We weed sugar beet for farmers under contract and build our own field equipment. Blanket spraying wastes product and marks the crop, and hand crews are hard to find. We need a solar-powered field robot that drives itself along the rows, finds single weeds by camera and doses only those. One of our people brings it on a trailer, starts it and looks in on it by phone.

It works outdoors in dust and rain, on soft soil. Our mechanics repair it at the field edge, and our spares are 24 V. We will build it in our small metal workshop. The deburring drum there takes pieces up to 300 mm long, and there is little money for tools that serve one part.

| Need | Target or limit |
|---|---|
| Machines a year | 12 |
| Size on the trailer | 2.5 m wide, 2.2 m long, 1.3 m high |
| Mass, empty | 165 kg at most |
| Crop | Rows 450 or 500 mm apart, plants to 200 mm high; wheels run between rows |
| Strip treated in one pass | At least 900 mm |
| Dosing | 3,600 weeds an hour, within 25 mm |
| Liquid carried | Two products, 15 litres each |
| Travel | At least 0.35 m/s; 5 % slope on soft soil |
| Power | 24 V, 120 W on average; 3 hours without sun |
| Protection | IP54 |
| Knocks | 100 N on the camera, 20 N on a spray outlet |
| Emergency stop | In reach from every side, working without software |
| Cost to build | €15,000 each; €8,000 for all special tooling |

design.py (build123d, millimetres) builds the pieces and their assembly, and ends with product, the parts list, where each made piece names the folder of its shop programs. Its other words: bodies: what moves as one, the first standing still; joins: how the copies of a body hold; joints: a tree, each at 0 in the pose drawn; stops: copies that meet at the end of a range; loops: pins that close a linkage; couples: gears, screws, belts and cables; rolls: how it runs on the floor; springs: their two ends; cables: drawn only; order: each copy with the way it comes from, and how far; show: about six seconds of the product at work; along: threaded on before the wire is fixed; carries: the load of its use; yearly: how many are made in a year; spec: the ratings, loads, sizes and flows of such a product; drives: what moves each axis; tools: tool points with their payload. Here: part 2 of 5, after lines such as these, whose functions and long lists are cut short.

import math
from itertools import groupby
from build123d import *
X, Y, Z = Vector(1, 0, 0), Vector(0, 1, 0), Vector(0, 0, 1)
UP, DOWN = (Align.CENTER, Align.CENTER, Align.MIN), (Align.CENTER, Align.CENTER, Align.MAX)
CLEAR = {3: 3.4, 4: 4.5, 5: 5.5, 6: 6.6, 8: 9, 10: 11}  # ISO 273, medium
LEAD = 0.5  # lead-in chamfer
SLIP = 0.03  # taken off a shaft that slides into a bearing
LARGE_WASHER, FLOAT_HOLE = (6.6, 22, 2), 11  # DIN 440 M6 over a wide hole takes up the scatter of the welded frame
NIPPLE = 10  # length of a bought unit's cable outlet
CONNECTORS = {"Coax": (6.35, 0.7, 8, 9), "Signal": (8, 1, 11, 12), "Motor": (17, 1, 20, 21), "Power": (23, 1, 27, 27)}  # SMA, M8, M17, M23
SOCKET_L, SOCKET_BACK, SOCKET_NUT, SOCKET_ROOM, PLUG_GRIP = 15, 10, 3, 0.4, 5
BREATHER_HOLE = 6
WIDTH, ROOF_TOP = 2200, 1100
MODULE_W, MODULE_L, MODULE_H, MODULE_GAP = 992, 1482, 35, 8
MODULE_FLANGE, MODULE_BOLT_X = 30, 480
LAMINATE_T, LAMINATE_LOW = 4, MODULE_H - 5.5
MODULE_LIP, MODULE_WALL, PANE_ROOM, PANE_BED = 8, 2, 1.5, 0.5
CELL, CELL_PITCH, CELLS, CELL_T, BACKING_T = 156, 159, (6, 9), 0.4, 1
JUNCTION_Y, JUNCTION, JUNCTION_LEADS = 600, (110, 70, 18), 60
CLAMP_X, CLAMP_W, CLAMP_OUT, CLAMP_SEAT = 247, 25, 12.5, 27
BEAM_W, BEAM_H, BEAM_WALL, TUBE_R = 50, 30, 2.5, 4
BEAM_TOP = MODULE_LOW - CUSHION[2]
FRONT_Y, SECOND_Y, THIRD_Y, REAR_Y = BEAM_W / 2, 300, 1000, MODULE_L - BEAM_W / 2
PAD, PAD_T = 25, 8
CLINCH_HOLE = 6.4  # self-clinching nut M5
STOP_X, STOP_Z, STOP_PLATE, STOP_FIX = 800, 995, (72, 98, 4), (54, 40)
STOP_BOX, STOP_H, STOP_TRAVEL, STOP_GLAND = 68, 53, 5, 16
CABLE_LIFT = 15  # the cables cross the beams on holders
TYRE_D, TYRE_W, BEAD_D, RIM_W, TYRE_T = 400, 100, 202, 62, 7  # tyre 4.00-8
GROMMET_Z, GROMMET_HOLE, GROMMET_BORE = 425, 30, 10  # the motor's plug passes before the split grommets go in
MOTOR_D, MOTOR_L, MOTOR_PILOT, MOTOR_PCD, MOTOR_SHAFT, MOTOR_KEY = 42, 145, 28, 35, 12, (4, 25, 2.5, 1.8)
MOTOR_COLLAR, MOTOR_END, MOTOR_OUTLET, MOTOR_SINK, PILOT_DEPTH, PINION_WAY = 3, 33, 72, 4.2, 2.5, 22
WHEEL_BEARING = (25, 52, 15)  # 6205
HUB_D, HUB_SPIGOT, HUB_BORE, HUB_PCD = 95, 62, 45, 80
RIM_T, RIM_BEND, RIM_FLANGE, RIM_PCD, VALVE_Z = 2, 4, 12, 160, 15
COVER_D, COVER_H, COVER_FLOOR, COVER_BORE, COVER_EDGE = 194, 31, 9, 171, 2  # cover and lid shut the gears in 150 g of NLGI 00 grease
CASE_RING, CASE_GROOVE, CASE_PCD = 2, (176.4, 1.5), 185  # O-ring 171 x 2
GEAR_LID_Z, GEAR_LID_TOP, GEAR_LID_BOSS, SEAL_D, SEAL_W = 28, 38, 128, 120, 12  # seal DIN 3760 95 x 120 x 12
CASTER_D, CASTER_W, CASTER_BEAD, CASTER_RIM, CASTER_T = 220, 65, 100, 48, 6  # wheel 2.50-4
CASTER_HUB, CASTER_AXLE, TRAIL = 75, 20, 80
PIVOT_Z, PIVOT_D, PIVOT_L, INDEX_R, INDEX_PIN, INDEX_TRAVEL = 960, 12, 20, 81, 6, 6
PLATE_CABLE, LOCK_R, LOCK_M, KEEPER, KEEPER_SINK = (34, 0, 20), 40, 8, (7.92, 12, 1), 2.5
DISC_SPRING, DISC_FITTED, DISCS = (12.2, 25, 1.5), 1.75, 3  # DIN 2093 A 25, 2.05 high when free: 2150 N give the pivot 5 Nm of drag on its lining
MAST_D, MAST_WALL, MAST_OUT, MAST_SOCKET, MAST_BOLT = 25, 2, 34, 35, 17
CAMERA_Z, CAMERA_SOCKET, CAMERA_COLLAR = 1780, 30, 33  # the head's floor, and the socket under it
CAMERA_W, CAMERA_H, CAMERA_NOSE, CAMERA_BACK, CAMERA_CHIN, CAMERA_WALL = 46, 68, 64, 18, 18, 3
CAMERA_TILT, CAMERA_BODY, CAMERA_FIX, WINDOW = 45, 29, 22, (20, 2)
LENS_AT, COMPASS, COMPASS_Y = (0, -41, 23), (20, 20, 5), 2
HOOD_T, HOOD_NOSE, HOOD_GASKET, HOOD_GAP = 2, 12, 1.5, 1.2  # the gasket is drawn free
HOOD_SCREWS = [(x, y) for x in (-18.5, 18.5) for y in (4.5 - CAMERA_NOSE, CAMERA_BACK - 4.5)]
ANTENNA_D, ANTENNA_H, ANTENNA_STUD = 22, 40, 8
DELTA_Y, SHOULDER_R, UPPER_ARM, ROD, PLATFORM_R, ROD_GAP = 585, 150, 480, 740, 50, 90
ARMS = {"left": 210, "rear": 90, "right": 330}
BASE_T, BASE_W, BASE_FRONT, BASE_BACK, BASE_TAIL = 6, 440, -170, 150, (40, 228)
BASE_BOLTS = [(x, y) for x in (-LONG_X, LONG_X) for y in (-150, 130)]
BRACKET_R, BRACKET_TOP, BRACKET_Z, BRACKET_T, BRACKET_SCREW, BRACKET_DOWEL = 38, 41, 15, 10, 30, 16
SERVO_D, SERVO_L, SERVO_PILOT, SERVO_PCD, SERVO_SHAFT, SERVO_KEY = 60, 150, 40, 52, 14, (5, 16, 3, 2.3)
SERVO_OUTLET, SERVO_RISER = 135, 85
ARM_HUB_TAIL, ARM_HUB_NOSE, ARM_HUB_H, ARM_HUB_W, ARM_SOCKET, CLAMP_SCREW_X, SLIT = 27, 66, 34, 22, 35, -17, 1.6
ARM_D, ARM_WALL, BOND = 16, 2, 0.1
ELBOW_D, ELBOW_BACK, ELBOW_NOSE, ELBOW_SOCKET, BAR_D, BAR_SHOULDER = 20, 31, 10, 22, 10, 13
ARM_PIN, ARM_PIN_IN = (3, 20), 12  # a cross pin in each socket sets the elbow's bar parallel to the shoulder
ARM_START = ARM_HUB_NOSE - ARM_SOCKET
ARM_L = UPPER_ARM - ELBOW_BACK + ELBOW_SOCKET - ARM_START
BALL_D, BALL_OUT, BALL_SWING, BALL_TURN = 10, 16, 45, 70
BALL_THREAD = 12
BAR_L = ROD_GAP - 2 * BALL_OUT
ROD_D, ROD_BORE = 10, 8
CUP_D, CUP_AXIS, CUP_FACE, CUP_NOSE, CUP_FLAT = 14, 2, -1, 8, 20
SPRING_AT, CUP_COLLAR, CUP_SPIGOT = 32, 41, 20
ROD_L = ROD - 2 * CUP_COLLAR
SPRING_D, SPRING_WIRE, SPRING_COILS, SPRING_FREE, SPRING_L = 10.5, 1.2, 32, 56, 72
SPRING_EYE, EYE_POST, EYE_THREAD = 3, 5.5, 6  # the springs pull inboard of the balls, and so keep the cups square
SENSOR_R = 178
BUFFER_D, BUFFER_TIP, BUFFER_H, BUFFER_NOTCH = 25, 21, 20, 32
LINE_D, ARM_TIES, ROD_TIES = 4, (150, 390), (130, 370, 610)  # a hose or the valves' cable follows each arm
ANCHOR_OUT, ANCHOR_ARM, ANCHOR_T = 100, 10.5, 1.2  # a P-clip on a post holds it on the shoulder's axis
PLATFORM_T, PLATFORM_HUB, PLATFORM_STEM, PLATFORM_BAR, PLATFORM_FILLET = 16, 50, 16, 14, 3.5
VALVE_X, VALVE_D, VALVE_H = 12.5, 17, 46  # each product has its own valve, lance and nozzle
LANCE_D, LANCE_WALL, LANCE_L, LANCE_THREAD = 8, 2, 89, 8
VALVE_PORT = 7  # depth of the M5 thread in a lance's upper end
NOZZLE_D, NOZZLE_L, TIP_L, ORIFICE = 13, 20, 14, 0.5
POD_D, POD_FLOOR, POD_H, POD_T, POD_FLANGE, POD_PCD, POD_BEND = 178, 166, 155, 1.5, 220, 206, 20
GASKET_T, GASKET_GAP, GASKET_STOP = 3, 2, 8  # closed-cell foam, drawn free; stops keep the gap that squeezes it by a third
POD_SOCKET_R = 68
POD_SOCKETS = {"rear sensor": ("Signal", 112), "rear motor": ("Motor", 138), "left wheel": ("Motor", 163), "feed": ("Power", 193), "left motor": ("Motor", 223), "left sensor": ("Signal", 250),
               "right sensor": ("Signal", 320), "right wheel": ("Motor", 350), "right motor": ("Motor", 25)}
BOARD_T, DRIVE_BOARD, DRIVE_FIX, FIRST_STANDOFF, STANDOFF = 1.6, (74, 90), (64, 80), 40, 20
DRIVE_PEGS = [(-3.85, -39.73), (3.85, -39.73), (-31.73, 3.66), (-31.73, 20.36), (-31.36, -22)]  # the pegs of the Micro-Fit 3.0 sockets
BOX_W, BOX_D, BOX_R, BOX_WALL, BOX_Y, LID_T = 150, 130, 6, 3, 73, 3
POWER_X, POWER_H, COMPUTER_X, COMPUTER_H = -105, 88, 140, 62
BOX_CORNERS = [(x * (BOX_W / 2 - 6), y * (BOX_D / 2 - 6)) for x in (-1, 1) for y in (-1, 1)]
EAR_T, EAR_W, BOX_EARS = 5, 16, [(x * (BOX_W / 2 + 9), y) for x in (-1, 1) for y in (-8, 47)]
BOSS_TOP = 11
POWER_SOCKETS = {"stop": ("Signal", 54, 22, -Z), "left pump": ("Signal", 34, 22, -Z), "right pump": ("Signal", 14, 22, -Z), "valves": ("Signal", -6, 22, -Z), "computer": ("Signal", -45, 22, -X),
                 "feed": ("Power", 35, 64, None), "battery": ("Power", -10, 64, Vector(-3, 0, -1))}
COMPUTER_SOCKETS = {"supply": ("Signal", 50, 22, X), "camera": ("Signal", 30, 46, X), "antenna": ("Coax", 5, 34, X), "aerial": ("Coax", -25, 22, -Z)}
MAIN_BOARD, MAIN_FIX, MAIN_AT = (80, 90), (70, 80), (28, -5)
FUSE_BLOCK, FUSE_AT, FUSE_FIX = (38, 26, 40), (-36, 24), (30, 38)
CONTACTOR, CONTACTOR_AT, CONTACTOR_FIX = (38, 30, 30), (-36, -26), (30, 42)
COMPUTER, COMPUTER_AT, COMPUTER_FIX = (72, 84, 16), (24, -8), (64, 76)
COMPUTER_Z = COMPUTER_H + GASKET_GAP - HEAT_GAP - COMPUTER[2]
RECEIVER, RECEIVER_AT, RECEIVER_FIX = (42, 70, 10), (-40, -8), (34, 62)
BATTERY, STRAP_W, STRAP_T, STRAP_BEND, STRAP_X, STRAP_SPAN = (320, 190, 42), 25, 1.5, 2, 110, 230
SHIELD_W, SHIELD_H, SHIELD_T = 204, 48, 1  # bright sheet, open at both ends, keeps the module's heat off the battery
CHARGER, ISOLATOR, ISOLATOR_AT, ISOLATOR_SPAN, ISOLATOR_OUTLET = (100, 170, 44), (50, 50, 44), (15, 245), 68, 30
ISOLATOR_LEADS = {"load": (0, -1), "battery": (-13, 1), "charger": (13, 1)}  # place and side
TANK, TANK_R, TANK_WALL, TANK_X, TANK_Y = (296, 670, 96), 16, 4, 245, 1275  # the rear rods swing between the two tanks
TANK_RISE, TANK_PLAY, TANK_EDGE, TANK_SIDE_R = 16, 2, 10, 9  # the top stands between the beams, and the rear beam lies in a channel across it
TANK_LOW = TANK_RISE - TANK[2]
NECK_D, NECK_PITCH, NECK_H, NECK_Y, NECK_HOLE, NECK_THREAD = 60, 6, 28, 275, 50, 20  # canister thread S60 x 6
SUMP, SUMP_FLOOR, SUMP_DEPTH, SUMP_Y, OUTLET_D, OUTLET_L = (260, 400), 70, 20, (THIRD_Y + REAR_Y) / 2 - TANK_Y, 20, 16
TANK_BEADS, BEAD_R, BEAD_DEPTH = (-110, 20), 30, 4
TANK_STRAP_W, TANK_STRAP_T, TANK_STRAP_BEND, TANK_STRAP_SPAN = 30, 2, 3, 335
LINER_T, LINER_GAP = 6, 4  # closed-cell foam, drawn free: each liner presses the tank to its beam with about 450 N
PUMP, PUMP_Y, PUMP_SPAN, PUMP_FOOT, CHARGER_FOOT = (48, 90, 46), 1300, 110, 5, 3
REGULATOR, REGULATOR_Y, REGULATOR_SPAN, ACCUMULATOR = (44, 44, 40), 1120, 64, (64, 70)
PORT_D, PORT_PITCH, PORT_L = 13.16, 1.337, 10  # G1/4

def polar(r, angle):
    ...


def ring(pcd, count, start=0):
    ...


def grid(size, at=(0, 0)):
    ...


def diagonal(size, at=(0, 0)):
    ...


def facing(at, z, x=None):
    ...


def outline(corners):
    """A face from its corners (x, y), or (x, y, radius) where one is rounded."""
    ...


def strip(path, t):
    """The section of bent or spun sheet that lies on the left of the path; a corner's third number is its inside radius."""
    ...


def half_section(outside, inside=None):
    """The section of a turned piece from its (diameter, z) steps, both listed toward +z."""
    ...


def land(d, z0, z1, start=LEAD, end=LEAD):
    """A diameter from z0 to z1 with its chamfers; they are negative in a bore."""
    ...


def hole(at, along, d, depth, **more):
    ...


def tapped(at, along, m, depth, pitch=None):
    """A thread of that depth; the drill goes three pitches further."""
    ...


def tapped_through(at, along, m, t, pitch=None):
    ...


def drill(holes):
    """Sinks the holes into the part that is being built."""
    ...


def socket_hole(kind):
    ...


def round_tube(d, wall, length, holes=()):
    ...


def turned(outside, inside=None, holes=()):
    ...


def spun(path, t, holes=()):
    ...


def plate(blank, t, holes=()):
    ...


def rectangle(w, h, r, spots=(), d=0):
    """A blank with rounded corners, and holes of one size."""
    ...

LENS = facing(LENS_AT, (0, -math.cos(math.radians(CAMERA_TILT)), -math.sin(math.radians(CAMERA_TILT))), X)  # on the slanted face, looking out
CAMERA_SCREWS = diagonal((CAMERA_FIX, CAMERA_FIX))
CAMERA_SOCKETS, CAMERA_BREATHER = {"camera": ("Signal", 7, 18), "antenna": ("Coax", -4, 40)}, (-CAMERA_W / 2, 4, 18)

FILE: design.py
def camera_side(inset):
    slant = inset * math.tan(math.radians(CAMERA_TILT / 2))
    return outline([(slant - CAMERA_CHIN, inset), (CAMERA_BACK - inset, inset), (CAMERA_BACK - inset, CAMERA_H + inset), (inset - CAMERA_NOSE, CAMERA_H + inset), (inset - CAMERA_NOSE, CAMERA_NOSE - CAMERA_CHIN + slant)])


def make_camera_housing():
    with BuildPart() as housing:
        with BuildSketch(Plane.YZ):
            add(camera_side(0))
        extrude(amount=CAMERA_W / 2, both=True)
        fillet(housing.edges().filter_by(Axis.Z).group_by(Axis.Y)[-1], 3)
        with BuildSketch(Plane.YZ):
            add(camera_side(CAMERA_WALL))
        extrude(amount=CAMERA_W / 2 - CAMERA_WALL, both=True, mode=Mode.SUBTRACT)
        with Locations(*[(x, y, CAMERA_H) for x, y in HOOD_SCREWS]):
            Cylinder(3.5, 14, align=DOWN)
            Cylinder(1.2, 10, align=DOWN, mode=Mode.SUBTRACT)
        with BuildSketch():
            RectangleRounded(CAMERA_COLLAR, CAMERA_COLLAR, 10)
            Circle(MAST_D / 2 + 0.1, mode=Mode.SUBTRACT)
        extrude(amount=-CAMERA_SOCKET)
        drill([hole((-CAMERA_W, 0, -CAMERA_SOCKET / 2), X, CLEAR[5], 2 * CAMERA_W), hole(CAMERA_BREATHER, X, BREATHER_HOLE, CAMERA_WALL, flat=True)])
        drill([hole((CAMERA_W / 2, y, z), -X, socket_hole(kind), CAMERA_WALL, flat=True) for kind, y, z in CAMERA_SOCKETS.values()])
        with Locations(LENS):
            Cylinder(WINDOW[0] / 2 + 0.15, WINDOW[1] - 1, align=DOWN, mode=Mode.SUBTRACT)
            Cylinder(WINDOW[0] / 2 - 3, CAMERA_WALL, align=DOWN, mode=Mode.SUBTRACT)
            with Locations(*CAMERA_SCREWS):
                Cylinder(CLEAR[3] / 2, CAMERA_WALL, align=DOWN, mode=Mode.SUBTRACT)
    return housing.part


def hood_gasket_blank():
    with BuildSketch() as blank:
        with Locations((0, (CAMERA_BACK - CAMERA_NOSE) / 2)):
            RectangleRounded(CAMERA_W, CAMERA_BACK + CAMERA_NOSE, 3)
            RectangleRounded(CAMERA_W - 16, CAMERA_BACK + CAMERA_NOSE - 2 * CAMERA_WALL, 3, mode=Mode.SUBTRACT)
        with Locations(*HOOD_SCREWS):
            Circle(1.5, mode=Mode.SUBTRACT)
    return blank.sketch


def make_hood_gasket():
    return plate(hood_gasket_blank(), HOOD_GASKET)


def camera_hood_blank():
    w = CAMERA_W / 2 + 2
    with BuildSketch() as blank:
        add(outline([(-w, -CAMERA_NOSE - HOOD_NOSE, 8), (w, -CAMERA_NOSE - HOOD_NOSE, 8), (w, CAMERA_BACK + 2, 4), (-w, CAMERA_BACK + 2, 4)]))
        Circle(ANTENNA_STUD / 2 + 0.2, mode=Mode.SUBTRACT)
        with Locations(*HOOD_SCREWS):
            Circle(CLEAR[3] / 2, mode=Mode.SUBTRACT)
    return blank.sketch


def make_camera_hood():
    return plate(camera_hood_blank(), HOOD_T)


# ---------------------------------------------------------------- Delta arm

def about_base(arm, out, along=0):
    """A place on the arm's base: so far out under that arm, and so far along its shoulder's axis."""
    return tuple(a + b for a, b in zip(polar(out, ARMS[arm]), polar(along, ARMS[arm] + 90)))


BRACKET_MID = BRACKET_Z + BRACKET_T / 2
POD_SCREWS = ring(POD_PCD, 6, 0)
BRACKET_SCREWS = {arm: [about_base(arm, SHOULDER_R + s * BRACKET_SCREW, BRACKET_MID) for s in (-1, 1)] for arm in ARMS}
BRACKET_DOWELS = {arm: [about_base(arm, SHOULDER_R + s * BRACKET_DOWEL, BRACKET_MID) for s in (-1, 1)] for arm in ARMS}
ANCHORS = [about_base(arm, SHOULDER_R - ANCHOR_ARM, -ANCHOR_OUT) for arm in ARMS]
BASE_HOLES = ([hole((x, y, 0), Z, 3.8, BASE_T + 1, ream=4.1) for arm in ARMS for x, y in BRACKET_DOWELS[arm]]
              + [hole((x, y, 0), Z, CLEAR[5], BASE_T + 1) for arm in ARMS for x, y in BRACKET_SCREWS[arm]]
              + [tapped_through((*about_base(arm, SENSOR_R), 0), Z, 8, BASE_T, 1) for arm in ARMS]
              + [tapped_through((x, y, 0), Z, 4, BASE_T) for x, y in POD_SCREWS]
              + [tapped_through((x, y, 0), Z, 3, BASE_T) for x, y in grid(DRIVE_FIX) + ANCHORS])


def arm_base_blank():
    w = BASE_W / 2
    with BuildSketch() as blank:
        add(outline([(-w, BASE_FRONT, 15), (w, BASE_FRONT, 15), (w, BASE_BACK, 15), (*BASE_TAIL, 15), (-BASE_TAIL[0], BASE_TAIL[1], 15), (-w, BASE_BACK, 15)]))
        with Locations(*BASE_BOLTS):
            Circle(FLOAT_HOLE / 2, mode=Mode.SUBTRACT)
        for kind, angle in POD_SOCKETS.values():
            with Locations(polar(POD_SOCKET_R, angle)):
                Circle(socket_hole(kind) / 2, mode=Mode.SUBTRACT)
        with Locations(*[about_base(arm, SERVO_RISER, BRACKET_Z + BRACKET_T + SERVO_OUTLET) for arm in ARMS]):
            Circle(30, mode=Mode.SUBTRACT)  # the motors' cables rise here
    return blank.sketch


def make_arm_base():
    return plate(arm_base_blank(), BASE_T, BASE_HOLES)


SERVO_SCREWS = ring(SERVO_PCD, 4, 45)
BRACKET_FACE_HOLES = [hole((x, y, BRACKET_T), -Z, CLEAR[5], BRACKET_T + 1) for x, y in SERVO_SCREWS]
BRACKET_EDGE_HOLES = ([tapped((s * BRACKET_SCREW, -BRACKET_TOP, BRACKET_T / 2), Y, 5, 12) for s in (-1, 1)]
                      + [hole((s * BRACKET_DOWEL, -BRACKET_TOP, BRACKET_T / 2), Y, 3.8, 9, ream=4) for s in (-1, 1)])


def shoulder_bracket_outline():
    return outline([(-BRACKET_R, -BRACKET_TOP, 1), (BRACKET_R, -BRACKET_TOP, 1), (BRACKET_R, BRACKET_R, BRACKET_R), (-BRACKET_R, BRACKET_R, BRACKET_R)])


def make_shoulder_bracket():
    with BuildPart() as bracket:
        extrude(shoulder_bracket_outline(), amount=BRACKET_T, dir=Z)
        Cylinder(SERVO_PILOT / 2, BRACKET_T, align=UP, mode=Mode.SUBTRACT)  # pilot of a 60 mm planetary reducer
        chamfer(bracket.edges().filter_by(lambda e: e.is_closed).group_by(Axis.Z)[-1], LEAD)
        drill(BRACKET_FACE_HOLES + BRACKET_EDGE_HOLES)
    return bracket.part


ARM_HUB_HOLES = [tapped_through((CLAMP_SCREW_X, ARM_HUB_H / 2, 0), -Y, 5, ARM_HUB_H), hole((CLAMP_SCREW_X, ARM_HUB_H / 2, 0), -Y, CLEAR[5], ARM_HUB_H / 2, flat=True),
                 hole((ARM_HUB_NOSE, 0, 0), -X, ARM_D - 0.5, ARM_SOCKET, ream=ARM_D + BOND, flat=True, countersink=ARM_D + BOND + 2 * LEAD)]
ARM_PINS = (ARM_HUB_NOSE - ARM_PIN_IN, UPPER_ARM - ELBOW_BACK + ARM_PIN_IN)


def pin_hole(at, along, through):
    return hole(at, along, ARM_PIN[0] - 0.2, through + 1, ream=ARM_PIN[0] + SLIP)


ARM_HUB_PIN_HOLE = [pin_hole((ARM_PINS[0], 0, ARM_HUB_W / 2), -Z, ARM_HUB_W)]
UPPER_ARM_HOLES = [pin_hole((-ARM_D / 2, 0, x - ARM_START), X, ARM_D) for x in ARM_PINS]


def arm_hub_outline():
    h = ARM_HUB_H / 2
    return outline([(-ARM_HUB_TAIL, -h, 4), (ARM_HUB_NOSE, -h, 3), (ARM_HUB_NOSE, ARM_HUB_W / 2, 2), (ARM_START - 10, h, 20), (-ARM_HUB_TAIL, h, 4)])


def make_arm_hub():
    with BuildPart() as hub:
        extrude(arm_hub_outline(), amount=ARM_HUB_W / 2, dir=Z, both=True)
        Cylinder(SERVO_SHAFT / 2, ARM_HUB_W, mode=Mode.SUBTRACT)
        chamfer(hub.edges().filter_by(lambda e: e.is_closed).group_by(Axis.Z)[-1], LEAD)
        Box(SERVO_SHAFT / 2 + SERVO_KEY[3], SERVO_KEY[0], ARM_HUB_W, align=(Align.MIN, Align.CENTER, Align.CENTER), mode=Mode.SUBTRACT)  # keyway DIN 6885
        Box(ARM_HUB_TAIL, SLIT, ARM_HUB_W, align=(Align.MAX, Align.CENTER, Align.CENTER), mode=Mode.SUBTRACT)
        drill(ARM_HUB_HOLES + ARM_HUB_PIN_HOLE)
    return hub.part


def make_upper_arm():
    return round_tube(ARM_D, ARM_WALL, ARM_L, UPPER_ARM_HOLES)


ELBOW_OUTSIDE = land(ELBOW_D, -ELBOW_BACK, ELBOW_NOSE, LEAD, 2)
ELBOW_SOCKET_HOLE = [hole((0, 0, -ELBOW_BACK), Z, ARM_D, ELBOW_SOCKET, ream=ARM_D + BOND, flat=True, countersink=ARM_D + BOND + 2 * LEAD)]
ELBOW_CROSS_HOLES = [hole((ELBOW_D / 2, 0, 0), -X, 9.8, ELBOW_D + 1, ream=BAR_D), pin_hole((ELBOW_D / 2, 0, ARM_PINS[1] - UPPER_ARM), -X, ELBOW_D)]


def make_elbow_head():
    return turned(ELBOW_OUTSIDE, holes=ELBOW_SOCKET_HOLE + ELBOW_CROSS_HOLES)


BAR_OUTSIDE = land(BAR_D - 0.05, -BAR_L / 2, ELBOW_D / 2, LEAD, 0) + land(BAR_SHOULDER, ELBOW_D / 2, BAR_L / 2, 0.3, 1)  # its shoulder centres it in the head
BAR_HOLES = [tapped((0, 0, s * BAR_L / 2), -s * Z, 6, BALL_THREAD + 2) for s in (-1, 1)]


def make_elbow_bar():
    return turned(BAR_OUTSIDE, holes=BAR_HOLES)


CUP_OUTSIDE = land(CUP_D, -CUP_NOSE, CUP_COLLAR, 1.5, (CUP_D - ROD_D) / 2) + land(ROD_BORE - BOND, CUP_COLLAR, CUP_COLLAR + CUP_SPIGOT, 0, LEAD)
CUP_INBOARD = CUP_AXIS - CUP_D / 2
CUP_HOLES = [tapped((CUP_INBOARD, 0, SPRING_AT), X, 3, EYE_THREAD + 2)]


def make_rod_cup():
    """The ball's centre is the origin, and the lip snaps over it; the cross spring's eye is screwed in on the open side."""
    with BuildPart() as cup:
        with BuildSketch(Plane.XZ):
            with Locations((CUP_AXIS, 0)):
                add(half_section(CUP_OUTSIDE))
        revolve(axis=Axis((CUP_AXIS, 0, 0), Z))
        with Locations((CUP_FACE, 0, CUP_FLAT)):
            Box(CUP_D, 2 * CUP_D, 2 * CUP_FLAT, align=(Align.MAX, Align.CENTER, Align.MAX), mode=Mode.SUBTRACT)
        Sphere(BALL_D / 2, rotation=(0, 0, 180), mode=Mode.SUBTRACT)
        drill(CUP_HOLES)
    return cup.part


def make_cross_spring():
    return round_tube(SPRING_D, SPRING_WIRE, SPRING_L)  # both lengths are inside the hooks, which lie in the cups' eyes


LUGS = (0, 120, 240)
PLATFORM_HOLES = ([tapped_through((s * VALVE_X, 0, PLATFORM_T / 2), -Z, LANCE_D, PLATFORM_T) for s in (-1, 1)]
                  + [tapped(Vector(PLATFORM_R, s * BAR_L / 2).rotate(Axis.Z, a), (-s * Y).rotate(Axis.Z, a), 6, BALL_THREAD + 2) for a in LUGS for s in (-1, 1)])


def platform_outline():
    with BuildSketch() as shape:
        Circle(PLATFORM_HUB / 2)
        with PolarLocations(PLATFORM_R / 2, len(LUGS)):
            Rectangle(PLATFORM_R, PLATFORM_STEM)
        with PolarLocations(PLATFORM_R, len(LUGS)):
            Rectangle(PLATFORM_BAR, BAR_L)
        fillet(shape.vertices().filter_by(lambda v: math.hypot(v.X, v.Y) < PLATFORM_R - 2), PLATFORM_FILLET)
        fillet(shape.vertices().filter_by(lambda v: math.hypot(v.X, v.Y) > PLATFORM_R), 1)
    return shape.sketch


def make_platform():
    with BuildPart() as platform:
        extrude(platform_outline(), amount=PLATFORM_T / 2, dir=Z, both=True)
        drill(PLATFORM_HOLES)
    return platform.part


def make_lance():
    return round_tube(LANCE_D, LANCE_WALL, LANCE_L, [hole((0, 0, LANCE_L), -Z, 5, VALVE_PORT, flat=True)])


NOZZLE_OUTSIDE = land(NOZZLE_D, -NOZZLE_L, 0, 1, LEAD)
NOZZLE_HOLES = [tapped((0, 0, 0), -Z, LANCE_D, LANCE_THREAD + 1), tapped_through((0, 0, -NOZZLE_L), Z, 5, VALVE_PORT)]  # the spray tip screws into its lower end


def make_nozzle():
    return turned(NOZZLE_OUTSIDE, holes=NOZZLE_HOLES)


POD_PATH = [(BREATHER_HOLE / 2, 0), (POD_FLOOR / 2, 0, POD_BEND), (POD_D / 2, POD_H - POD_T, 3), (POD_FLANGE / 2, POD_H - POD_T)]
POD_HOLES = [hole((x, y, POD_H), -Z, CLEAR[4], 3) for x, y in POD_SCREWS]


def make_pod():
    return spun(POD_PATH, POD_T, POD_HOLES)


def pod_gasket_blank():
    with BuildSketch() as blank:
        Circle(POD_FLANGE / 2)
        Circle(POD_D / 2 + 2, mode=Mode.SUBTRACT)
        with Locations(*POD_SCREWS):
            Circle(GASKET_STOP / 2, mode=Mode.SUBTRACT)
    return blank.sketch


def make_pod_gasket():
    return plate(pod_gasket_blank(), GASKET_T)


def board(size, fix, pegs=()):
    with BuildPart() as bare:
        with BuildSketch():
            Rectangle(*size)
            with Locations(*grid(fix)):
                Circle(1.6, mode=Mode.SUBTRACT)
            if pegs:
                with Locations(*pegs):
                    Circle(1.5, mode=Mode.SUBTRACT)
        extrude(amount=BOARD_T)
    return bare.part


def make_drive_board():
    return board(DRIVE_BOARD, DRIVE_FIX, DRIVE_PEGS)


def make_bus_board():
    return board(DRIVE_BOARD, DRIVE_FIX)


def make_main_board():
    return board(MAIN_BOARD, MAIN_FIX)


# ---------------------------------------------------------------- Boxes, tanks and straps

def box_rim():
    with BuildSketch() as rim:
        RectangleRounded(BOX_W, BOX_D, BOX_R)
        Rectangle(BOX_W - 2 * BOX_WALL, BOX_D - 2 * BOX_WALL, mode=Mode.SUBTRACT)
        with Locations(*[(x - math.copysign(1, x), y - math.copysign(1, y)) for x, y in BOX_CORNERS]):
            RectangleRounded(13, 13, 5)
    return rim.sketch


def enclosure(height, units, sockets):
    with BuildPart() as box:
        with BuildSketch():
            RectangleRounded(BOX_W, BOX_D, BOX_R)
        extrude(amount=BOX_WALL)
        extrude(box_rim(), amount=height, dir=Z)
        with BuildSketch():
            with Locations(*[(x - math.copysign(2, x), y) for x, y in BOX_EARS]):
                RectangleRounded(EAR_W + 3, EAR_W, 2)
            with Locations(*BOX_EARS):
                Circle(CLEAR[5] / 2, mode=Mode.SUBTRACT)
        extrude(amount=EAR_T)
        for at, top, bosses in units.values():
            with Locations(*bosses):
                Cylinder(3.5 if top == BOSS_TOP else 5, top, align=UP)
            with Locations(*[(x, y, top) for x, y in bosses]):
                Cylinder(1.2, BOSS_TOP - 2, align=DOWN, mode=Mode.SUBTRACT)
        with Locations(*[(x, y, height + GASKET_GAP) for x, y in BOX_CORNERS]):
            Cylinder(GASKET_STOP / 2, GASKET_GAP, align=DOWN)
            Cylinder(2.5, 10, align=DOWN, mode=Mode.SUBTRACT)  # heat-set inserts M4
        drill([hole((x, BOX_D / 2, z), -Y, socket_hole(kind), BOX_WALL, flat=True) for kind, x, z, way in sockets.values()])
    return box.part


POWER_UNITS = {"Main board": (MAIN_AT, BOSS_TOP, grid(MAIN_FIX, MAIN_AT)), "Fuse block": (FUSE_AT, BOSS_TOP, diagonal(FUSE_FIX, FUSE_AT)),
               "Contactor": (CONTACTOR_AT, BOSS_TOP, diagonal(CONTACTOR_FIX, CONTACTOR_AT))}
COMPUTER_UNITS = {"Receiver": (RECEIVER_AT, BOSS_TOP, grid(RECEIVER_FIX, RECEIVER_AT)), "Computer": (COMPUTER_AT, COMPUTER_Z, grid(COMPUTER_FIX, COMPUTER_AT))}


def make_power_box():
    return enclosure(POWER_H, POWER_UNITS, POWER_SOCKETS)


def make_computer_box():
    return enclosure(COMPUTER_H, COMPUTER_UNITS, COMPUTER_SOCKETS)


def box_lid_blank():
    return rectangle(BOX_W, BOX_D, BOX_R, BOX_CORNERS, CLEAR[4])


def make_box_lid():
    return plate(box_lid_blank(), LID_T)


def box_gasket_blank():
    with BuildSketch() as blank:
        add(box_rim())
        with Locations(*BOX_CORNERS):
            Circle(GASKET_STOP / 2 + 0.2, mode=Mode.SUBTRACT)
    return blank.sketch


def make_box_gasket():
    return plate(box_gasket_blank(), GASKET_T)


STRAP_END = 8
BATTERY_STRAP = dict(inside=BATTERY[1], height=BATTERY[2], span=STRAP_SPAN, width=STRAP_W, t=STRAP_T, radius=STRAP_BEND, screw=CLEAR[5])
HEAT_SHIELD = dict(inside=SHIELD_W, height=SHIELD_H, span=STRAP_SPAN, width=BATTERY[0], t=SHIELD_T, radius=STRAP_BEND, screw=CLEAR[5], rows=(-STRAP_X, STRAP_X))
TANK_STRAP = dict(inside=TANK[0] + 2 * TANK_PLAY, height=LINER_GAP - TANK_LOW - PAD_T, span=TANK_STRAP_SPAN, width=TANK_STRAP_W, t=TANK_STRAP_T, radius=TANK_STRAP_BEND, screw=CLEAR[6])


def hat_section(inside, height, span, t, radius):
    end, w = span / 2 + STRAP_END, inside / 2
    return strip([(-end, 0), (-w, 0, radius), (-w, height, radius), (w, height, radius), (w, 0, radius), (end, 0)], t)


def hat_strap(inside, height, span, width, t, radius, screw, rows=(0,)):
    """A strap along x whose feet stand on z = 0."""
    with BuildPart() as strap:
        with BuildSketch(Plane.XZ):
            add(hat_section(inside, height, span, t, radius))
        extrude(amount=width / 2, both=True)
        with Locations(*[(s * span / 2, y) for s in (-1, 1) for y in rows]):
            Cylinder(screw / 2, t, align=UP, mode=Mode.SUBTRACT)
    return strap.part


def make_battery_strap():
    return hat_strap(**BATTERY_STRAP)


def make_heat_shield():
    return hat_strap(**HEAT_SHIELD)


def make_tank_strap():
    return hat_strap(**TANK_STRAP)


def tank_liner_blank():
    return rectangle(TANK[0] - 2 * TANK_R, TANK_STRAP_W, 3)


def make_tank_liner():
    return plate(tank_liner_blank(), LINER_T)


SUMP_LOW = TANK_LOW - SUMP_DEPTH
TANK_HOLES = [hole((0, NECK_Y, TANK_RISE), -Z, NECK_HOLE, 2 * TANK_WALL, flat=True), hole((0, SUMP_Y, SUMP_LOW), Z, OUTLET_D, 2 * TANK_WALL)]


def tank_body(inset=0):
    """The beams' undersides lie on z = 0; the filler stands behind the roof, and the floor falls to a sump between the straps."""
    end, top, low = TANK[1] / 2 - inset, TANK_RISE - inset, TANK_LOW + inset
    step, beam, half = THIRD_Y + BEAM_W - TANK_Y + inset, REAR_Y - TANK_Y, BEAM_W / 2 + TANK_PLAY + inset
    big, edge, root = TANK_R - inset, TANK_EDGE - inset, TUBE_R + inset
    with BuildPart() as body:
        with BuildSketch(Plane.YZ):
            add(outline([(-end, low, big), (end, low, big), (end, top, big), (beam + half, top, edge), (beam + half, -inset, root), (beam - half, -inset, root), (beam - half, top, edge),
                         (step, top, edge), (step, -inset, root), (-end, -inset, big)]))
        extrude(amount=TANK[0] / 2 - inset, both=True)
        fillet([e for side in body.faces().filter_by(Axis.X) for e in side.edges()], TANK_SIDE_R - inset)
        with Locations(*[(0, y, TANK_RISE + BEAD_R - BEAD_DEPTH) for y in TANK_BEADS]):
            Cylinder(BEAD_R + inset, TANK[0], rotation=(0, 90, 0), mode=Mode.SUBTRACT)  # beads stiffen the top
        for z, size in ((low, SUMP), (SUMP_LOW + inset, (SUMP_FLOOR, SUMP_FLOOR))):
            with BuildSketch(Plane((0, SUMP_Y, z))):
                RectangleRounded(*size, 30)
        loft()
    return body.part


def make_tank():
    with BuildPart() as tank:
        add(tank_body())
        add(tank_body(TANK_WALL), mode=Mode.SUBTRACT)
        drill(TANK_HOLES)
    return tank.part


# ---------------------------------------------------------------- Standard parts

CAP_HEAD = {3: (5.5, 2.5), 4: (7, 3), 5: (8.5, 4), 6: (10, 5), 8: (13, 6), 10: (16, 8)}  # ISO 4762: head, key
BUTTON_HEAD = {3: (5.7, 2), 4: (7.6, 2.5), 5: (9.5, 3), 6: (10.5, 4), 8: (14, 5)}  # ISO 7380
NUT = {5: (8, 4.7, 6.2), 6: (10, 5.2, 7), 8: (13, 6.8, 9.2), 10: (16, 8.4, 11)}  # across flats, height, height with nylon ring


def shank(d, length):
    edge = min(0.12 * d, 0.6)
    return [(0, -length), (d / 2 - edge, -length), (d / 2, edge - length), (d / 2, 0)]


def socket_screw(corners, key, top, depth):
    with BuildPart() as screw:
        with BuildSketch(Plane.XZ):
            add(outline(corners))
        revolve(axis=Axis.Z)
        with BuildSketch(Plane.XY.offset(top)):
            RegularPolygon(key / 2, 6, major_radius=False)
        extrude(amount=-depth, mode=Mode.SUBTRACT)
    return screw.part


def make_cap_screw(d, length):
    head, key = CAP_HEAD[d]
    return socket_screw(shank(d, length) + [(head / 2, 0), (head / 2, 0.9 * d), (0.45 * head, d), (0, d)], key, d, 0.55 * d)


def make_button_screw(d, length):
    head, key = BUTTON_HEAD[d]
    return socket_screw(shank(d, length) + [(head / 2, 0), (head / 2, 0.1 * d), (0.38 * head, 0.42 * d, 0.6 * d), (0.22 * head, 0.55 * d), (0, 0.55 * d)], key, 0.55 * d, 0.33 * d)


def make_countersunk_screw(d, length):
    return socket_screw(shank(d, length)[:-1] + [(d / 2, -0.62 * d), (1.12 * d, 0), (0, 0)], BUTTON_HEAD[d][1], 0, 0.42 * d)


def make_tapping_screw(length):
    d = 2.9
    with BuildPart() as screw:
        with BuildSketch(Plane.XZ):
            add(outline([(0, -length), (0.3, -length), (d / 2, 2.3 - length), (d / 2, 0), (2.75, 0), (2.75, 2.4, 1.2), (0, 2.4)]))
        revolve(axis=Axis.Z)
        with Locations((0, 0, 2.4)):
            for turn in (0, 90):
                Box(3, 0.7, 2.6, rotation=(0, 0, turn), mode=Mode.SUBTRACT)
    return screw.part


def make_pivot_screw():
    corners = [(0, -16), (4.1, -16), (5, -15.1), (5, -3), (4, -3), (4, 0), (PIVOT_D / 2, 0), (PIVOT_D / 2, PIVOT_L), (9, PIVOT_L), (9, PIVOT_L + 7.3), (8.3, PIVOT_L + 8), (0, PIVOT_L + 8)]
    return socket_screw(corners, 6, PIVOT_L + 8, 4.9)  # ISO 7379


def hexagon(flats, z0, z1):
    with BuildPart() as prism:
        with BuildSketch(Plane.XY.offset(z0)):
            RegularPolygon(flats / 2, 6, major_radius=False)
        extrude(amount=z1 - z0)
    return prism.part


def with_hexagon(flats, z0, z1, outside, inside=None):
    with BuildPart() as piece:
        with BuildSketch(Plane.XZ):
            add(half_section(outside))
        revolve(axis=Axis.Z)
        add(hexagon(flats, z0, z1))
        if inside:
            add(turned(inside), mode=Mode.SUBTRACT)
    return piece.part


def make_nut(d, lock=True, height=None):
    flats, plain, whole = NUT[d]
    top = whole if lock else height or plain
    return with_hexagon(flats, 0, height or plain, land(0.94 * flats, 0, top, 0, 0.07 * flats), land(d, 0, top, 0, 0))


def make_washer(bore, d, t):
    return round_tube(d, (d - bore) / 2, t)


def make_dowel(d, length):
    return turned(land(d, 0, length, 0.1 * d, 0.1 * d))


def make_insert():
    return turned(land(5, -6, 0, 0, 0), land(4, -6, 0, 0, 0))


def make_clinch_nut():
    # The press sinks the knurl into the sheet, which flows into a groove round the shank; drawn as a plain shank
    return turned(land(CLINCH_HOLE, -0.9, 0, 0, 0) + land(8.7, 0, 2, 0, 0), land(5, -0.9, 2, 0, 0))


def make_key(w, length, *_):
    with BuildPart() as key:
        with BuildSketch():
            SlotOverall(length, w)
        extrude(amount=w)
    return key.part


def make_inner_ring(bore, d, w):
    return turned(land(bore + 0.32 * (d - bore), 0, w, 0, 0), land(bore, 0, w, -LEAD, -LEAD))


def make_outer_ring(bore, d, w):
    return turned(land(d, 0, w), land(bore + 0.32 * (d - bore) + 0.6, 0, w, 0, 0))


def make_lip_seal():
    r, out = HUB_D / 2 - 0.4, SEAL_D / 2 + 0.15  # drawn free
    with BuildPart() as seal:
        with BuildSketch(Plane.XZ):
            add(outline([(out - 0.8, 0), (out, 1), (out, SEAL_W - 1), (out - 0.8, SEAL_W), (out - 3, SEAL_W), (out - 3, 3), (r + 3, 3), (r + 3.4, 10), (r + 2, 10), (r, 8), (r + 1.8, 3), (r + 2, 0)]))
        revolve(axis=Axis.Z)
    return seal.part


def make_case_ring():
    with BuildPart() as o_ring:
        Torus((COVER_BORE + CASE_RING) / 2, CASE_RING / 2)
    return o_ring.part


def make_disc_spring():
    """As fitted; its outer edge stands on z = 0."""
    bore, d, t = DISC_SPRING
    with BuildPart() as disc:
        with BuildSketch(Plane.XZ):
            add(outline([(d / 2, 0), (d / 2, t), (bore / 2, DISC_FITTED), (bore / 2, DISC_FITTED - t)]))
        revolve(axis=Axis.Z)
    return disc.part


def make_spring_eye():
    with BuildPart() as eye:
        add(turned(land(3, -EYE_THREAD, 0, 0.3, 0) + land(4.5, 0, EYE_POST, 0, LEAD)))
        drill([hole((0, -3, SPRING_EYE), Y, 2, 6, flat=True)])
    return eye.part


def make_hub_cap():
    r = WHEEL_BEARING[1] / 2 + 0.25  # drawn free
    return spun([(0, -14), (r, -14, 6), (r, 7)], 2)


def make_socket(kind):
    """Its sealing flange lies against the inside of the wall, on z = 0."""
    d, pitch, flats, plug = CONNECTORS[kind]
    return with_hexagon(flats, -SOCKET_NUT, 0, land(d, -SOCKET_BACK, SOCKET_L))


def make_socket_nut(kind):
    d, pitch, flats, plug = CONNECTORS[kind]
    return with_hexagon(flats, 0, SOCKET_NUT, land(0.94 * flats, 0, SOCKET_NUT, 0, 0), land(d, 0, SOCKET_NUT, 0, 0))

def plug_outlet(kind, straight=False):
    """Where the cable leaves a plug whose coupling nut stands on z = 0."""
    plug = CONNECTORS[kind][3]
    return Vector(0, 0, 2.4 * plug) if straight else Vector(1.6 * plug, 0, PLUG_GRIP + 0.7 * plug)


def make_plug(kind, straight=False):
    """Keyed; its coupling nut turns alone, and is drawn in one with it."""
    d, pitch, flats, plug = CONNECTORS[kind]
    out, nut = plug_outlet(kind, straight), PLUG_GRIP + 0.2 * plug
    top = out.Z + plug / 2 * (not straight)
    with BuildPart() as piece:
        add(turned(land(plug, 0, nut) + land(0.9 * plug, nut, top, 0, 0.15 * plug), holes=[hole((0, 0, 0), Z, d, PLUG_GRIP, flat=True)]))
        if not straight:
            nipple((0, 0, out.Z), X, 0.7 * plug, out.X)
    return piece.part


def make_grommet(d, wall):
    """Slit along one side, laid round its cable, and pushed in until its barb springs out behind the wall; the slit is drawn shut."""
    return turned([(d - 1.5, -wall - 3), (d + 1, -wall)] + land(d, -wall, 0, 0, 0) + land(d + 4, 0, 2, 0, 0.8), land(GROMMET_BORE, -wall - 3, 2, -0.4, -0.4))


def make_standoff(length):
    return with_hexagon(5.5, 0, length, land(3, -6, -0.75, 0.3, 0) + land(2.35, -0.75, 0, 0, 0), land(3, length - 6, length, 0, 0))


def make_tube_plug(w, h, wall):
    w_in, h_in = w - 2 * wall + 0.08, h - 2 * wall + 0.08  # its ribs, 1 mm oversize when free, are drawn as a plain press fit
    with BuildPart() as plug:
        extrude(rectangle(w, h, TUBE_R), amount=4)
        fillet(plug.edges().group_by(Axis.Z)[-1], 1.6)
        extrude(rectangle(w_in, h_in, TUBE_R - wall), amount=-13)
        extrude(rectangle(w_in - 4, h_in - 4, 1), amount=-13, mode=Mode.SUBTRACT)
    return plug.part


def make_tie(d, line):
    """A cable tie drawn round a tube and the lines that lie along it on +x."""
    far, near = d / 2 + line + 0.4, -d / 2
    with BuildPart() as tie:
        with BuildSketch():
            with Locations(((far + near) / 2, 0)):
                SlotOverall(far - near + 2.4, d + 2.4)
            with Locations((0, d / 2 + 2.5)):
                Rectangle(6, 4.5)
            with Locations(((far + near) / 2, 0)):
                SlotOverall(far - near, d, mode=Mode.SUBTRACT)
        extrude(amount=1.8, both=True)
    return tie.part


def make_line_clip():
    """Its screw hole is the origin; the loop lies on +x."""
    r = LINE_D / 2 + ANCHOR_T
    with BuildPart() as clip:
        with BuildSketch(Plane.XZ):
            Polygon((-5, 0), (ANCHOR_ARM, 0), (ANCHOR_ARM, 2 * ANCHOR_T), (-5, 2 * ANCHOR_T), align=None)
            with Locations((ANCHOR_ARM, r)):
                Circle(r)
                Circle(LINE_D / 2, mode=Mode.SUBTRACT)
        extrude(amount=5, both=True)
        Cylinder(CLEAR[3] / 2, 2 * ANCHOR_T, align=UP, mode=Mode.SUBTRACT)
    return clip.part


def make_cable_holder():
    """A foot with an open ring, for a cable along x."""
    with BuildPart() as holder:
        with BuildSketch(Plane.YZ):
            Rectangle(4, CABLE_LIFT, align=(Align.CENTER, Align.MIN))
            with Locations((0, CABLE_LIFT)):
                Circle(5.5)
                Circle(4, mode=Mode.SUBTRACT)
                Rectangle(2.5, 6, align=(Align.CENTER, Align.MIN), mode=Mode.SUBTRACT)
        extrude(amount=2.5, both=True)
        extrude(rectangle(16, 16, 2), amount=2)
    return holder.part


# ---------------------------------------------------------------- Bought units

MODULE_INSERTS = [hole((x, y, 0), Z, 6, 12, tap=6, tap_depth=12, flat=True) for x in (-MODULE_BOLT_X, MODULE_BOLT_X) for y in (SECOND_Y - MODULE_L / 2, THIRD_Y - MODULE_L / 2)]


def in_module(inset, z, height, mode=Mode.ADD):
    with Locations((0, 0, z)):
        Box(MODULE_W - 2 * inset, MODULE_L - 2 * inset, height, align=UP, mode=mode)


def make_module_frame():
    with BuildPart() as frame:
        in_module(0, 0, MODULE_H)
        in_module(MODULE_FLANGE, 0, MODULE_H, Mode.SUBTRACT)
        in_module(MODULE_LIP, MODULE_WALL, MODULE_H, Mode.SUBTRACT)
        in_module(MODULE_WALL, MODULE_WALL, LAMINATE_LOW - 2 * MODULE_WALL, Mode.SUBTRACT)
        in_module(MODULE_WALL, LAMINATE_LOW - PANE_BED, LAMINATE_T + 2 * PANE_BED, Mode.SUBTRACT)  # the groove that holds the glass
        with Locations(*[h["at"] for h in MODULE_INSERTS]):
            Cylinder(4.5, 12, align=UP)
        drill(MODULE_INSERTS)
    return frame.part


def make_module_seal():
    """Drawn free: the laminate squeezes it by a sixth."""
    with BuildPart() as seal:
        in_module(MODULE_WALL, LAMINATE_LOW - PANE_BED, LAMINATE_T + 2 * PANE_BED)
        in_module(MODULE_LIP, 0, MODULE_H, Mode.SUBTRACT)
        in_module(MODULE_WALL + 1.2 * PANE_ROOM, LAMINATE_LOW + 0.2 * PANE_BED, LAMINATE_T - 0.4 * PANE_BED, Mode.SUBTRACT)
    return seal.part


def make_module_glass():
    with BuildPart() as glass:
        in_module(MODULE_WALL + PANE_ROOM, LAMINATE_LOW + BACKING_T + CELL_T, LAMINATE_T - BACKING_T - CELL_T)
    return glass.part


def make_module_cells():
    """The cells on their backing sheet."""
    with BuildPart() as cells:
        in_module(MODULE_WALL + PANE_ROOM, LAMINATE_LOW, BACKING_T)
        with BuildSketch(Plane.XY.offset(LAMINATE_LOW + BACKING_T)):
            with GridLocations(CELL_PITCH, CELL_PITCH, *CELLS):
                Rectangle(CELL, CELL)
        extrude(amount=CELL_T)
    return cells.part


def nipple(at, along, d=10, length=NIPPLE):
    """A cable outlet on the unit that is being built."""
    with Locations(facing(at, along)):
        Cylinder(d / 2, length, align=UP)


def make_junction_box():
    with BuildPart() as box:
        extrude(rectangle(*JUNCTION[:2], 6), amount=-JUNCTION[2])
        for s in (-1, 1):
            nipple((s * JUNCTION_LEADS / 2, -JUNCTION[1] / 2, -JUNCTION[2] / 2), -Y)
    return box.part


def make_end_clamp():
    """Its foot stands on z = 0; the lip reaches over the module toward +x."""
    top, face = ROOF_TOP - BEAM_TOP, CLAMP_OUT - 1
    with BuildPart() as clamp:
        with BuildSketch(Plane.XZ):
            add(outline([(-face, 0), (3 - face, 0), (3 - face, CLAMP_SEAT - 3), (face, CLAMP_SEAT - 3), (face, top), (face + 8, top), (face + 8, top + 2.5), (face - 3, top + 2.5), (face - 3, CLAMP_SEAT), (-face, CLAMP_SEAT)]))
        extrude(amount=CLAMP_W / 2, both=True)
        Cylinder(CLEAR[6] / 2, top, align=UP, mode=Mode.SUBTRACT)
    return clamp.part


def tyre(d, w, bead, rim, t):
    middle, tall = (d + bead) / 4, (d - bead) / 4
    r = tall * 0.94
    with BuildPart() as casing:
        with BuildSketch(Plane.XZ):
            with Locations((middle, 0)):
                RectangleRounded(2 * tall, w, r)
            with Locations((bead / 2 + 4, rim), (bead / 2 + 4, -rim)):
                Rectangle(20, rim, mode=Mode.SUBTRACT)  # room for the rim's flanges
            with Locations((bead / 2 + 10, 0)):
                RectangleRounded(20, rim, RIM_BEND)  # beads
            with Locations((middle, 0)):
                RectangleRounded(2 * (tall - t), w - 1.4 * t, (tall - t) * 0.94, mode=Mode.SUBTRACT)
            with Locations((bead / 2 + 8, 0)):
                Rectangle(24, 2 * VALVE_Z + 10 if rim > 50 else rim - 20, mode=Mode.SUBTRACT)
            for side in (-1, 1):
                for turn in (7, 25, 43):
                    x, y = polar(r, turn)
                    with Locations((d / 2 - r + x, side * (w / 2 - r + y))):
                        Rectangle(0.7 * t, 2.5, rotation=side * turn, mode=Mode.SUBTRACT)  # ribbed tread
        revolve(axis=Axis.Z)
    return casing.part


def make_tyre():
    return tyre(TYRE_D, TYRE_W, BEAD_D, RIM_W, TYRE_T)


def inner_tube(d, w, bead, t, valve):
    middle, tall, wide, bend = (d + bead) / 4, (d - bead) / 4 - t - 0.4, w - 1.4 * t - 0.8, bead / 2 - 10
    with BuildPart() as tube:
        nipple((bend - 2, 0, valve), X, 8, 24)
        nipple((bend, 0, valve - 4), Z, 8, 26)
        with BuildSketch(Plane.XZ):
            with Locations((middle, 0)):
                RectangleRounded(2 * tall, wide, tall * 0.94)
        revolve(axis=Axis.Z)
        with BuildSketch(Plane.XZ):
            with Locations((middle, 0)):
                RectangleRounded(2 * tall - 4, wide - 4, tall * 0.94 - 2)
        revolve(axis=Axis.Z, mode=Mode.SUBTRACT)
    return tube.part


def make_inner_tube():
    return inner_tube(TYRE_D, TYRE_W, BEAD_D, TYRE_T, VALVE_Z)


def make_caster_tyre():
    return tyre(CASTER_D, CASTER_W, CASTER_BEAD, CASTER_RIM, CASTER_T)


def make_caster_tube():
    return inner_tube(CASTER_D, CASTER_W, CASTER_BEAD, CASTER_T, 9)


def make_caster_rim():
    with BuildPart() as rim:
        Cylinder(CASTER_BEAD / 2, CASTER_RIM + 5)
        with Locations(*[(0, 0, s * (CASTER_RIM / 2 + 1.25)) for s in (-1, 1)]):
            Cylinder(CASTER_BEAD / 2 + 11, 2.5)
        Cylinder(CASTER_BEAD / 2 - 2.5, CASTER_RIM + 5, mode=Mode.SUBTRACT)
        Cylinder(CASTER_BEAD / 2 - 2, 4)
        Cylinder(26, CASTER_HUB - 2)
        with PolarLocations(39, 4, 45):
            Cylinder(4, 24)
            add(hexagon(13, -8, 8))
        Cylinder(21.5, CASTER_HUB, mode=Mode.SUBTRACT)
        with Locations(*[(0, 0, s * (CASTER_HUB / 2 - 8)) for s in (-1, 1)]):
            Cylinder(23.5, 14, mode=Mode.SUBTRACT)
        drill([hole((CASTER_BEAD / 2 + 1, 0, 9), -X, 9, 6, flat=True)])
    return rim.part


def make_caster_bearings():
    with BuildPart() as bearings:
        Cylinder(CASTER_AXLE / 2 + 2.5, CASTER_HUB)
        with Locations(*[(0, 0, s * (CASTER_HUB / 2 - 8)) for s in (-1, 1)]):
            Cylinder(23.5, 14)
        Cylinder(CASTER_AXLE / 2, CASTER_HUB, mode=Mode.SUBTRACT)
    return bearings.part


def blind(spots, m, depth):
    return [hole((x, y, 0), -Z, m, depth, tap=m, tap_depth=depth, flat=True) for x, y in spots]


def seams(d, length, places):
    """A round case down to -length, with a groove where its stages meet."""
    steps = [(d - 2, -length), (d, 1 - length)]
    for z in places:
        steps += [(d, -z - 0.5), (d - 1, -z), (d, 0.5 - z)]
    return steps + [(d, -LEAD), (d - 1, 0)]


MOTOR_TAPS, SERVO_TAPS = blind(ring(MOTOR_PCD, 4, 45), 4, 8), blind(SERVO_SCREWS, 5, 8)
SERVO_COLLAR = BRACKET_Z + BRACKET_T - ARM_HUB_W / 2
SERVO_END = SERVO_COLLAR + ARM_HUB_W


def knob_seat(at, inward):
    """The captive seat of a wing knob's stem."""
    return [hole(at, inward, 8.1, 10, flat=True), hole(Vector(at) + inward * 6.9, inward, 12.2, 3.1, flat=True)]


def make_wing_knob(d, length, height):
    with BuildPart() as knob:
        add(turned(land(12, -10, -7, 0, 0) + land(8, -7, LEAD, 0, 0) + land(d, LEAD, 0.3 * height, 0, 1)))
        with BuildSketch(Plane.XY.offset(1)):
            SlotOverall(length, length / 4)
        extrude(amount=height - 1)
    return knob.part


def make_wheel_motor():
    with BuildPart() as motor:
        add(turned(seams(MOTOR_D, MOTOR_L, (122, 108, 62)) + land(MOTOR_PILOT - SLIP, 0, 2, 0, LEAD)))  # brake, encoder, motor, planetary head
        nipple((0, MOTOR_D / 2 - 3, -MOTOR_OUTLET), Y, 10, 3)
        Cylinder(8.1, 2 * 10, mode=Mode.SUBTRACT)
        drill(MOTOR_TAPS + knob_seat((0, 0, -MOTOR_L), Z))
    return motor.part


def output_shaft(d, collar, end, key):
    with BuildPart() as shaft:
        add(turned(land(d + 4, -10, collar, 0, 0) + land(d - 0.02, collar, end, 0, LEAD)))
        with BuildSketch(Plane.YZ.offset(d / 2 - key[2])):
            with Locations((0, (collar + end) / 2)):
                SlotOverall(key[1], key[0] - 0.03, rotation=90)  # keyseat P9
        extrude(amount=key[0], mode=Mode.SUBTRACT)
    return shaft.part


def make_wheel_motor_shaft():
    return output_shaft(MOTOR_SHAFT, MOTOR_COLLAR, MOTOR_END, MOTOR_KEY)


def make_shoulder_servo():
    with BuildPart() as servo:
        add(turned(seams(SERVO_D, SERVO_L, (124, 102, 55, 12)) + land(SERVO_PILOT - SLIP, 0, 3, 0, LEAD)))  # encoder, brake, motor, reducer, output bearings
        nipple((3 - SERVO_D / 2, 0, -SERVO_OUTLET), -X, 12, 11)
        Cylinder(9.1, 2 * 10, mode=Mode.SUBTRACT)
        drill(SERVO_TAPS)
    return servo.part


def make_shoulder_shaft():
    return output_shaft(SERVO_SHAFT, SERVO_COLLAR, SERVO_END, SERVO_KEY)


SENSOR_L, SENSOR_DROP = 36, 20.5  # it only picks the motor's turn; the encoder's index pulse gives the zero


def make_home_sensor():
    return turned(land(8, -SENSOR_DROP, SENSOR_L - SENSOR_DROP))


def make_buffer():
    return turned([(BUFFER_TIP, -BUFFER_H), (BUFFER_D, -1.5), (BUFFER_D, 0)] + land(6, 0, 6, 0, LEAD))


def make_ball_stud():
    with BuildPart() as piece:
        add(with_hexagon(8, 0, 4, land(6, -BALL_THREAD, 0, 0.6, 0) + [(7.5, 0), (7.5, 4), (5, 8), (5, BALL_OUT - 2)]))
        with Locations((0, 0, BALL_OUT)):
            Sphere(BALL_D / 2 - 0.02)
    return piece.part


def make_rod():
    return round_tube(ROD_D, (ROD_D - ROD_BORE) / 2, ROD_L)


def make_valve():
    with BuildPart() as valve:
        add(with_hexagon(12, 0, 6, land(5, -5, 0, LEAD, 0) + [(10, 0), (10, 6)] + land(VALVE_D, 6, VALVE_H - 12, 1, 1) + land(10, VALVE_H - 12, VALVE_H, 0, 1), land(2, -5, VALVE_H - 10, 0, 0) + land(4.2, VALVE_H - 10, VALVE_H, 0, 0)))
        nipple((0, VALVE_D / 2 - 2, VALVE_H - 20), Y, 6, 4)
    return valve.part


def make_spray_tip():
    """Strainer, anti-drip valve and swirl insert lie in its bore, and are not drawn."""
    return with_hexagon(10, -5, 0, land(9, -TIP_L, 0, 2, 0) + land(5, 0, 5, 0, LEAD), land(ORIFICE, -TIP_L, 1 - TIP_L, 0, 0) + land(2.5, 1 - TIP_L, 5, 0, 0))


def make_index_body():
    return with_hexagon(14, 0, 7, land(12, -20, 0, 0.9, 0), land(INDEX_PIN + 0.06, -20, 7, 0, 0))


def make_index_pin():
    with BuildPart() as pin:
        with BuildSketch(Plane.XZ):
            add(outline([(0, -20 - INDEX_TRAVEL), (2.5, -20 - INDEX_TRAVEL), (3, -19.5 - INDEX_TRAVEL), (3, 7.3), (7.7, 7.3), (7.7, 15, 6), (13.5, 23, 3), (9, 31.3, 6), (0, 31.3)]))
        revolve(axis=Axis.Z)
    return pin.part


def make_clamp_bolt():
    with BuildPart() as bolt:  # DIN 603 M8 x 40
        with BuildSketch(Plane.XZ):
            add(outline(shank(LOCK_M, 40)[:-1] + [(LOCK_M / 2, -18), (3.6, -18), (3.6, 0), (10, 0), (5, 4.5, 12), (0, 4.5)]))
        revolve(axis=Axis.Z)
        Box(LOCK_M, LOCK_M, 5, align=DOWN)
    return bolt.part


def make_star_knob():
    d, height, hub = 40, 26, 13  # DIN 6336
    with BuildPart() as knob:
        with BuildSketch(Plane.XY.offset(hub)) as star:
            Circle(d / 2)
            with PolarLocations(0.56 * d, 7):
                Circle(0.15 * d, mode=Mode.SUBTRACT)
            fillet(star.vertices(), 0.06 * d)
        extrude(amount=height - hub)
        fillet(knob.faces().sort_by(Axis.Z)[-1].edges(), 2)
        Cylinder(7, hub, align=UP)
        Cylinder(5.25, 15, align=UP, mode=Mode.SUBTRACT)
    return knob.part


def make_star_knob_bush():
    return turned(land(10.5, 0, 15, 0, 0), holes=[hole((0, 0, 0), Z, LOCK_M, 14, flat=True)])


CAMERA_TAPS = blind(CAMERA_SCREWS, 3, 5)


def make_camera():
    with BuildPart() as camera:
        extrude(rectangle(CAMERA_BODY, CAMERA_BODY, 2), amount=-24)
        Cylinder(6, 1.5, align=UP)  # lens
        drill(CAMERA_TAPS)
    return camera.part


def make_window():
    return turned(land(WINDOW[0], 0, WINDOW[1], 0.2, 0.2))


def make_compass():
    return plate(rectangle(*COMPASS[:2], 2), COMPASS[2])


def make_antenna():
    with BuildPart() as antenna:
        add(turned(land(ANTENNA_STUD, -9, 0, LEAD, 0) + land(ANTENNA_D, 0, ANTENNA_H, 0, 0)))
        fillet(antenna.edges().group_by(Axis.Z)[-1], 6)
    return antenna.part


def make_aerial():
    with BuildPart() as aerial:
        add(turned(land(6, -6, 0, LEAD, 0) + [(18, 0), (18, 12), (12, 44)]))
        fillet(aerial.edges().group_by(Axis.Z)[-1], 4)
    return aerial.part


STOP_TAPS = [hole((x, y, 0), Z, 4, 8, tap=4, tap_depth=8, flat=True) for x, y in grid(STOP_FIX)]


def make_stop_box():
    with BuildPart() as box:
        extrude(rectangle(STOP_BOX, STOP_BOX, 5), amount=STOP_H)
        fillet(box.edges().group_by(Axis.Z)[-1], 2)
        nipple((0, 0, STOP_H), Z, 29.5, 11)
        for s in (-1, 1):
            nipple((s * STOP_BOX / 2, 0, STOP_GLAND), s * X, 18, STOP_GLAND)
        drill(STOP_TAPS + [hole((0, 0, STOP_H + 11), -Z, 18.3, STOP_TRAVEL + 4, flat=True)])
    return box.part


def make_stop_head():
    with BuildPart() as head:
        add(turned(land(18, STOP_H + 7, STOP_H + 20, 0, 0) + land(40, STOP_H + 20, STOP_H + 39, 1, 0)))
        fillet(head.edges().group_by(Axis.Z)[-1], 9)
    return head.part


def footed(size, spots, screw, foot=3, outlets=()):
    """A cased unit that stands on z = 0, with a lug at each fixing hole."""
    with BuildPart() as unit:
        extrude(rectangle(*size[:2], 3), amount=size[2])
        fillet(unit.edges().group_by(Axis.Z)[-1], 1.5)
        with BuildSketch():
            with Locations(*spots):
                RectangleRounded(3 * screw, 3 * screw, 0.7 * screw)
            for x, y in spots:
                with Locations((x / 2, y / 2)):
                    Rectangle(abs(x) + 2 * screw, abs(y) + 2 * screw)
            with Locations(*spots):
                Circle(screw / 2, mode=Mode.SUBTRACT)
        extrude(amount=foot)
        for at, along in outlets:
            nipple(at, along)
    return unit.part


def module(size, fix):
    """A populated board on z = 0; its parts and heat sink stand clear of the corner screws."""
    with BuildPart() as unit:
        extrude(rectangle(*size[:2], 2, grid(fix), 3.2), amount=BOARD_T)
        Box(size[0] - 4, size[1] - 20, size[2], align=UP)
    return unit.part


def make_computer():
    return module(COMPUTER, COMPUTER_FIX)


def make_receiver():
    return module(RECEIVER, RECEIVER_FIX)


def make_fuse_block():
    return footed(FUSE_BLOCK, diagonal(FUSE_FIX), 3.2, BOARD_T)


def make_contactor():
    return footed(CONTACTOR, diagonal(CONTACTOR_FIX), 3.2, BOARD_T)


BATTERY_OUTLET = (-BATTERY[0] / 2, 10, BATTERY[2] / 2)


def make_battery():
    with BuildPart() as battery:
        with Locations(*[(s * STRAP_X + w * (STRAP_W + 6.4) / 2, 0, 0) for s in (-1, 1) for w in (-1, 1)]):
            Box(6, BATTERY[1] + 6, BATTERY[2] + 3, align=UP)  # ribs that guide the straps
        with BuildSketch(Plane.YZ):
            with Locations((0, BATTERY[2] / 2)):
                RectangleRounded(BATTERY[1], BATTERY[2], 4)
        extrude(amount=BATTERY[0] / 2, both=True)
        nipple(BATTERY_OUTLET, -X, CONNECTORS["Power"][0])
    return battery.part


CHARGER_OUTLET, SOLAR_PLUGS, SOLAR_PLUG = (CHARGER[0] / 2, *BATTERY_OUTLET[1:]), [(-CHARGER[0] / 2, y, 24) for y in (20, 50)], (18, 50)


def make_charger():
    with BuildPart() as charger:
        add(footed(CHARGER, [(0, s * STRAP_SPAN / 2) for s in (-1, 1)], CLEAR[5], CHARGER_FOOT))
        nipple(CHARGER_OUTLET, X, CONNECTORS["Power"][0])
        for at in SOLAR_PLUGS:
            nipple(at, -X, *SOLAR_PLUG)  # an MC4 socket, drawn in one with the module's plug
    return charger.part


def make_isolator():
    with BuildPart() as isolator:
        add(footed(ISOLATOR, [(s * ISOLATOR_SPAN / 2, 0) for s in (-1, 1)], CLEAR[5], EAR_T))
        for x, s in ISOLATOR_LEADS.values():
            nipple((x, s * ISOLATOR[1] / 2, ISOLATOR_OUTLET), s * Y, 18)
        drill(knob_seat((0, 0, ISOLATOR[2]), -Z))
    return isolator.part


HOSE_X, HOSE_Z = 14, 30
PUMP_PORTS = {"in": ((0, 20, PUMP[2]), Z), "out": ((HOSE_X, -PUMP[1] / 2, HOSE_Z), -Y), "lead": ((-HOSE_X, -PUMP[1] / 2, HOSE_Z), -Y)}
REGULATOR_PORTS = {"in": ((HOSE_X, REGULATOR[1] / 2, HOSE_Z), Y), "out": ((HOSE_X, -REGULATOR[1] / 2, HOSE_Z), -Y)}


def port(at, along):
    return hole(at, along, PORT_D, PORT_L + 2, tap=PORT_D, tap_depth=PORT_L + 2, pitch=PORT_PITCH, flat=True)


REGULATOR_PORT, OUTLET_PORT = [port((0, 0, REGULATOR[2]), -Z)], [port((0, 0, OUTLET_L), -Z)]
TANK_VALVE = 24
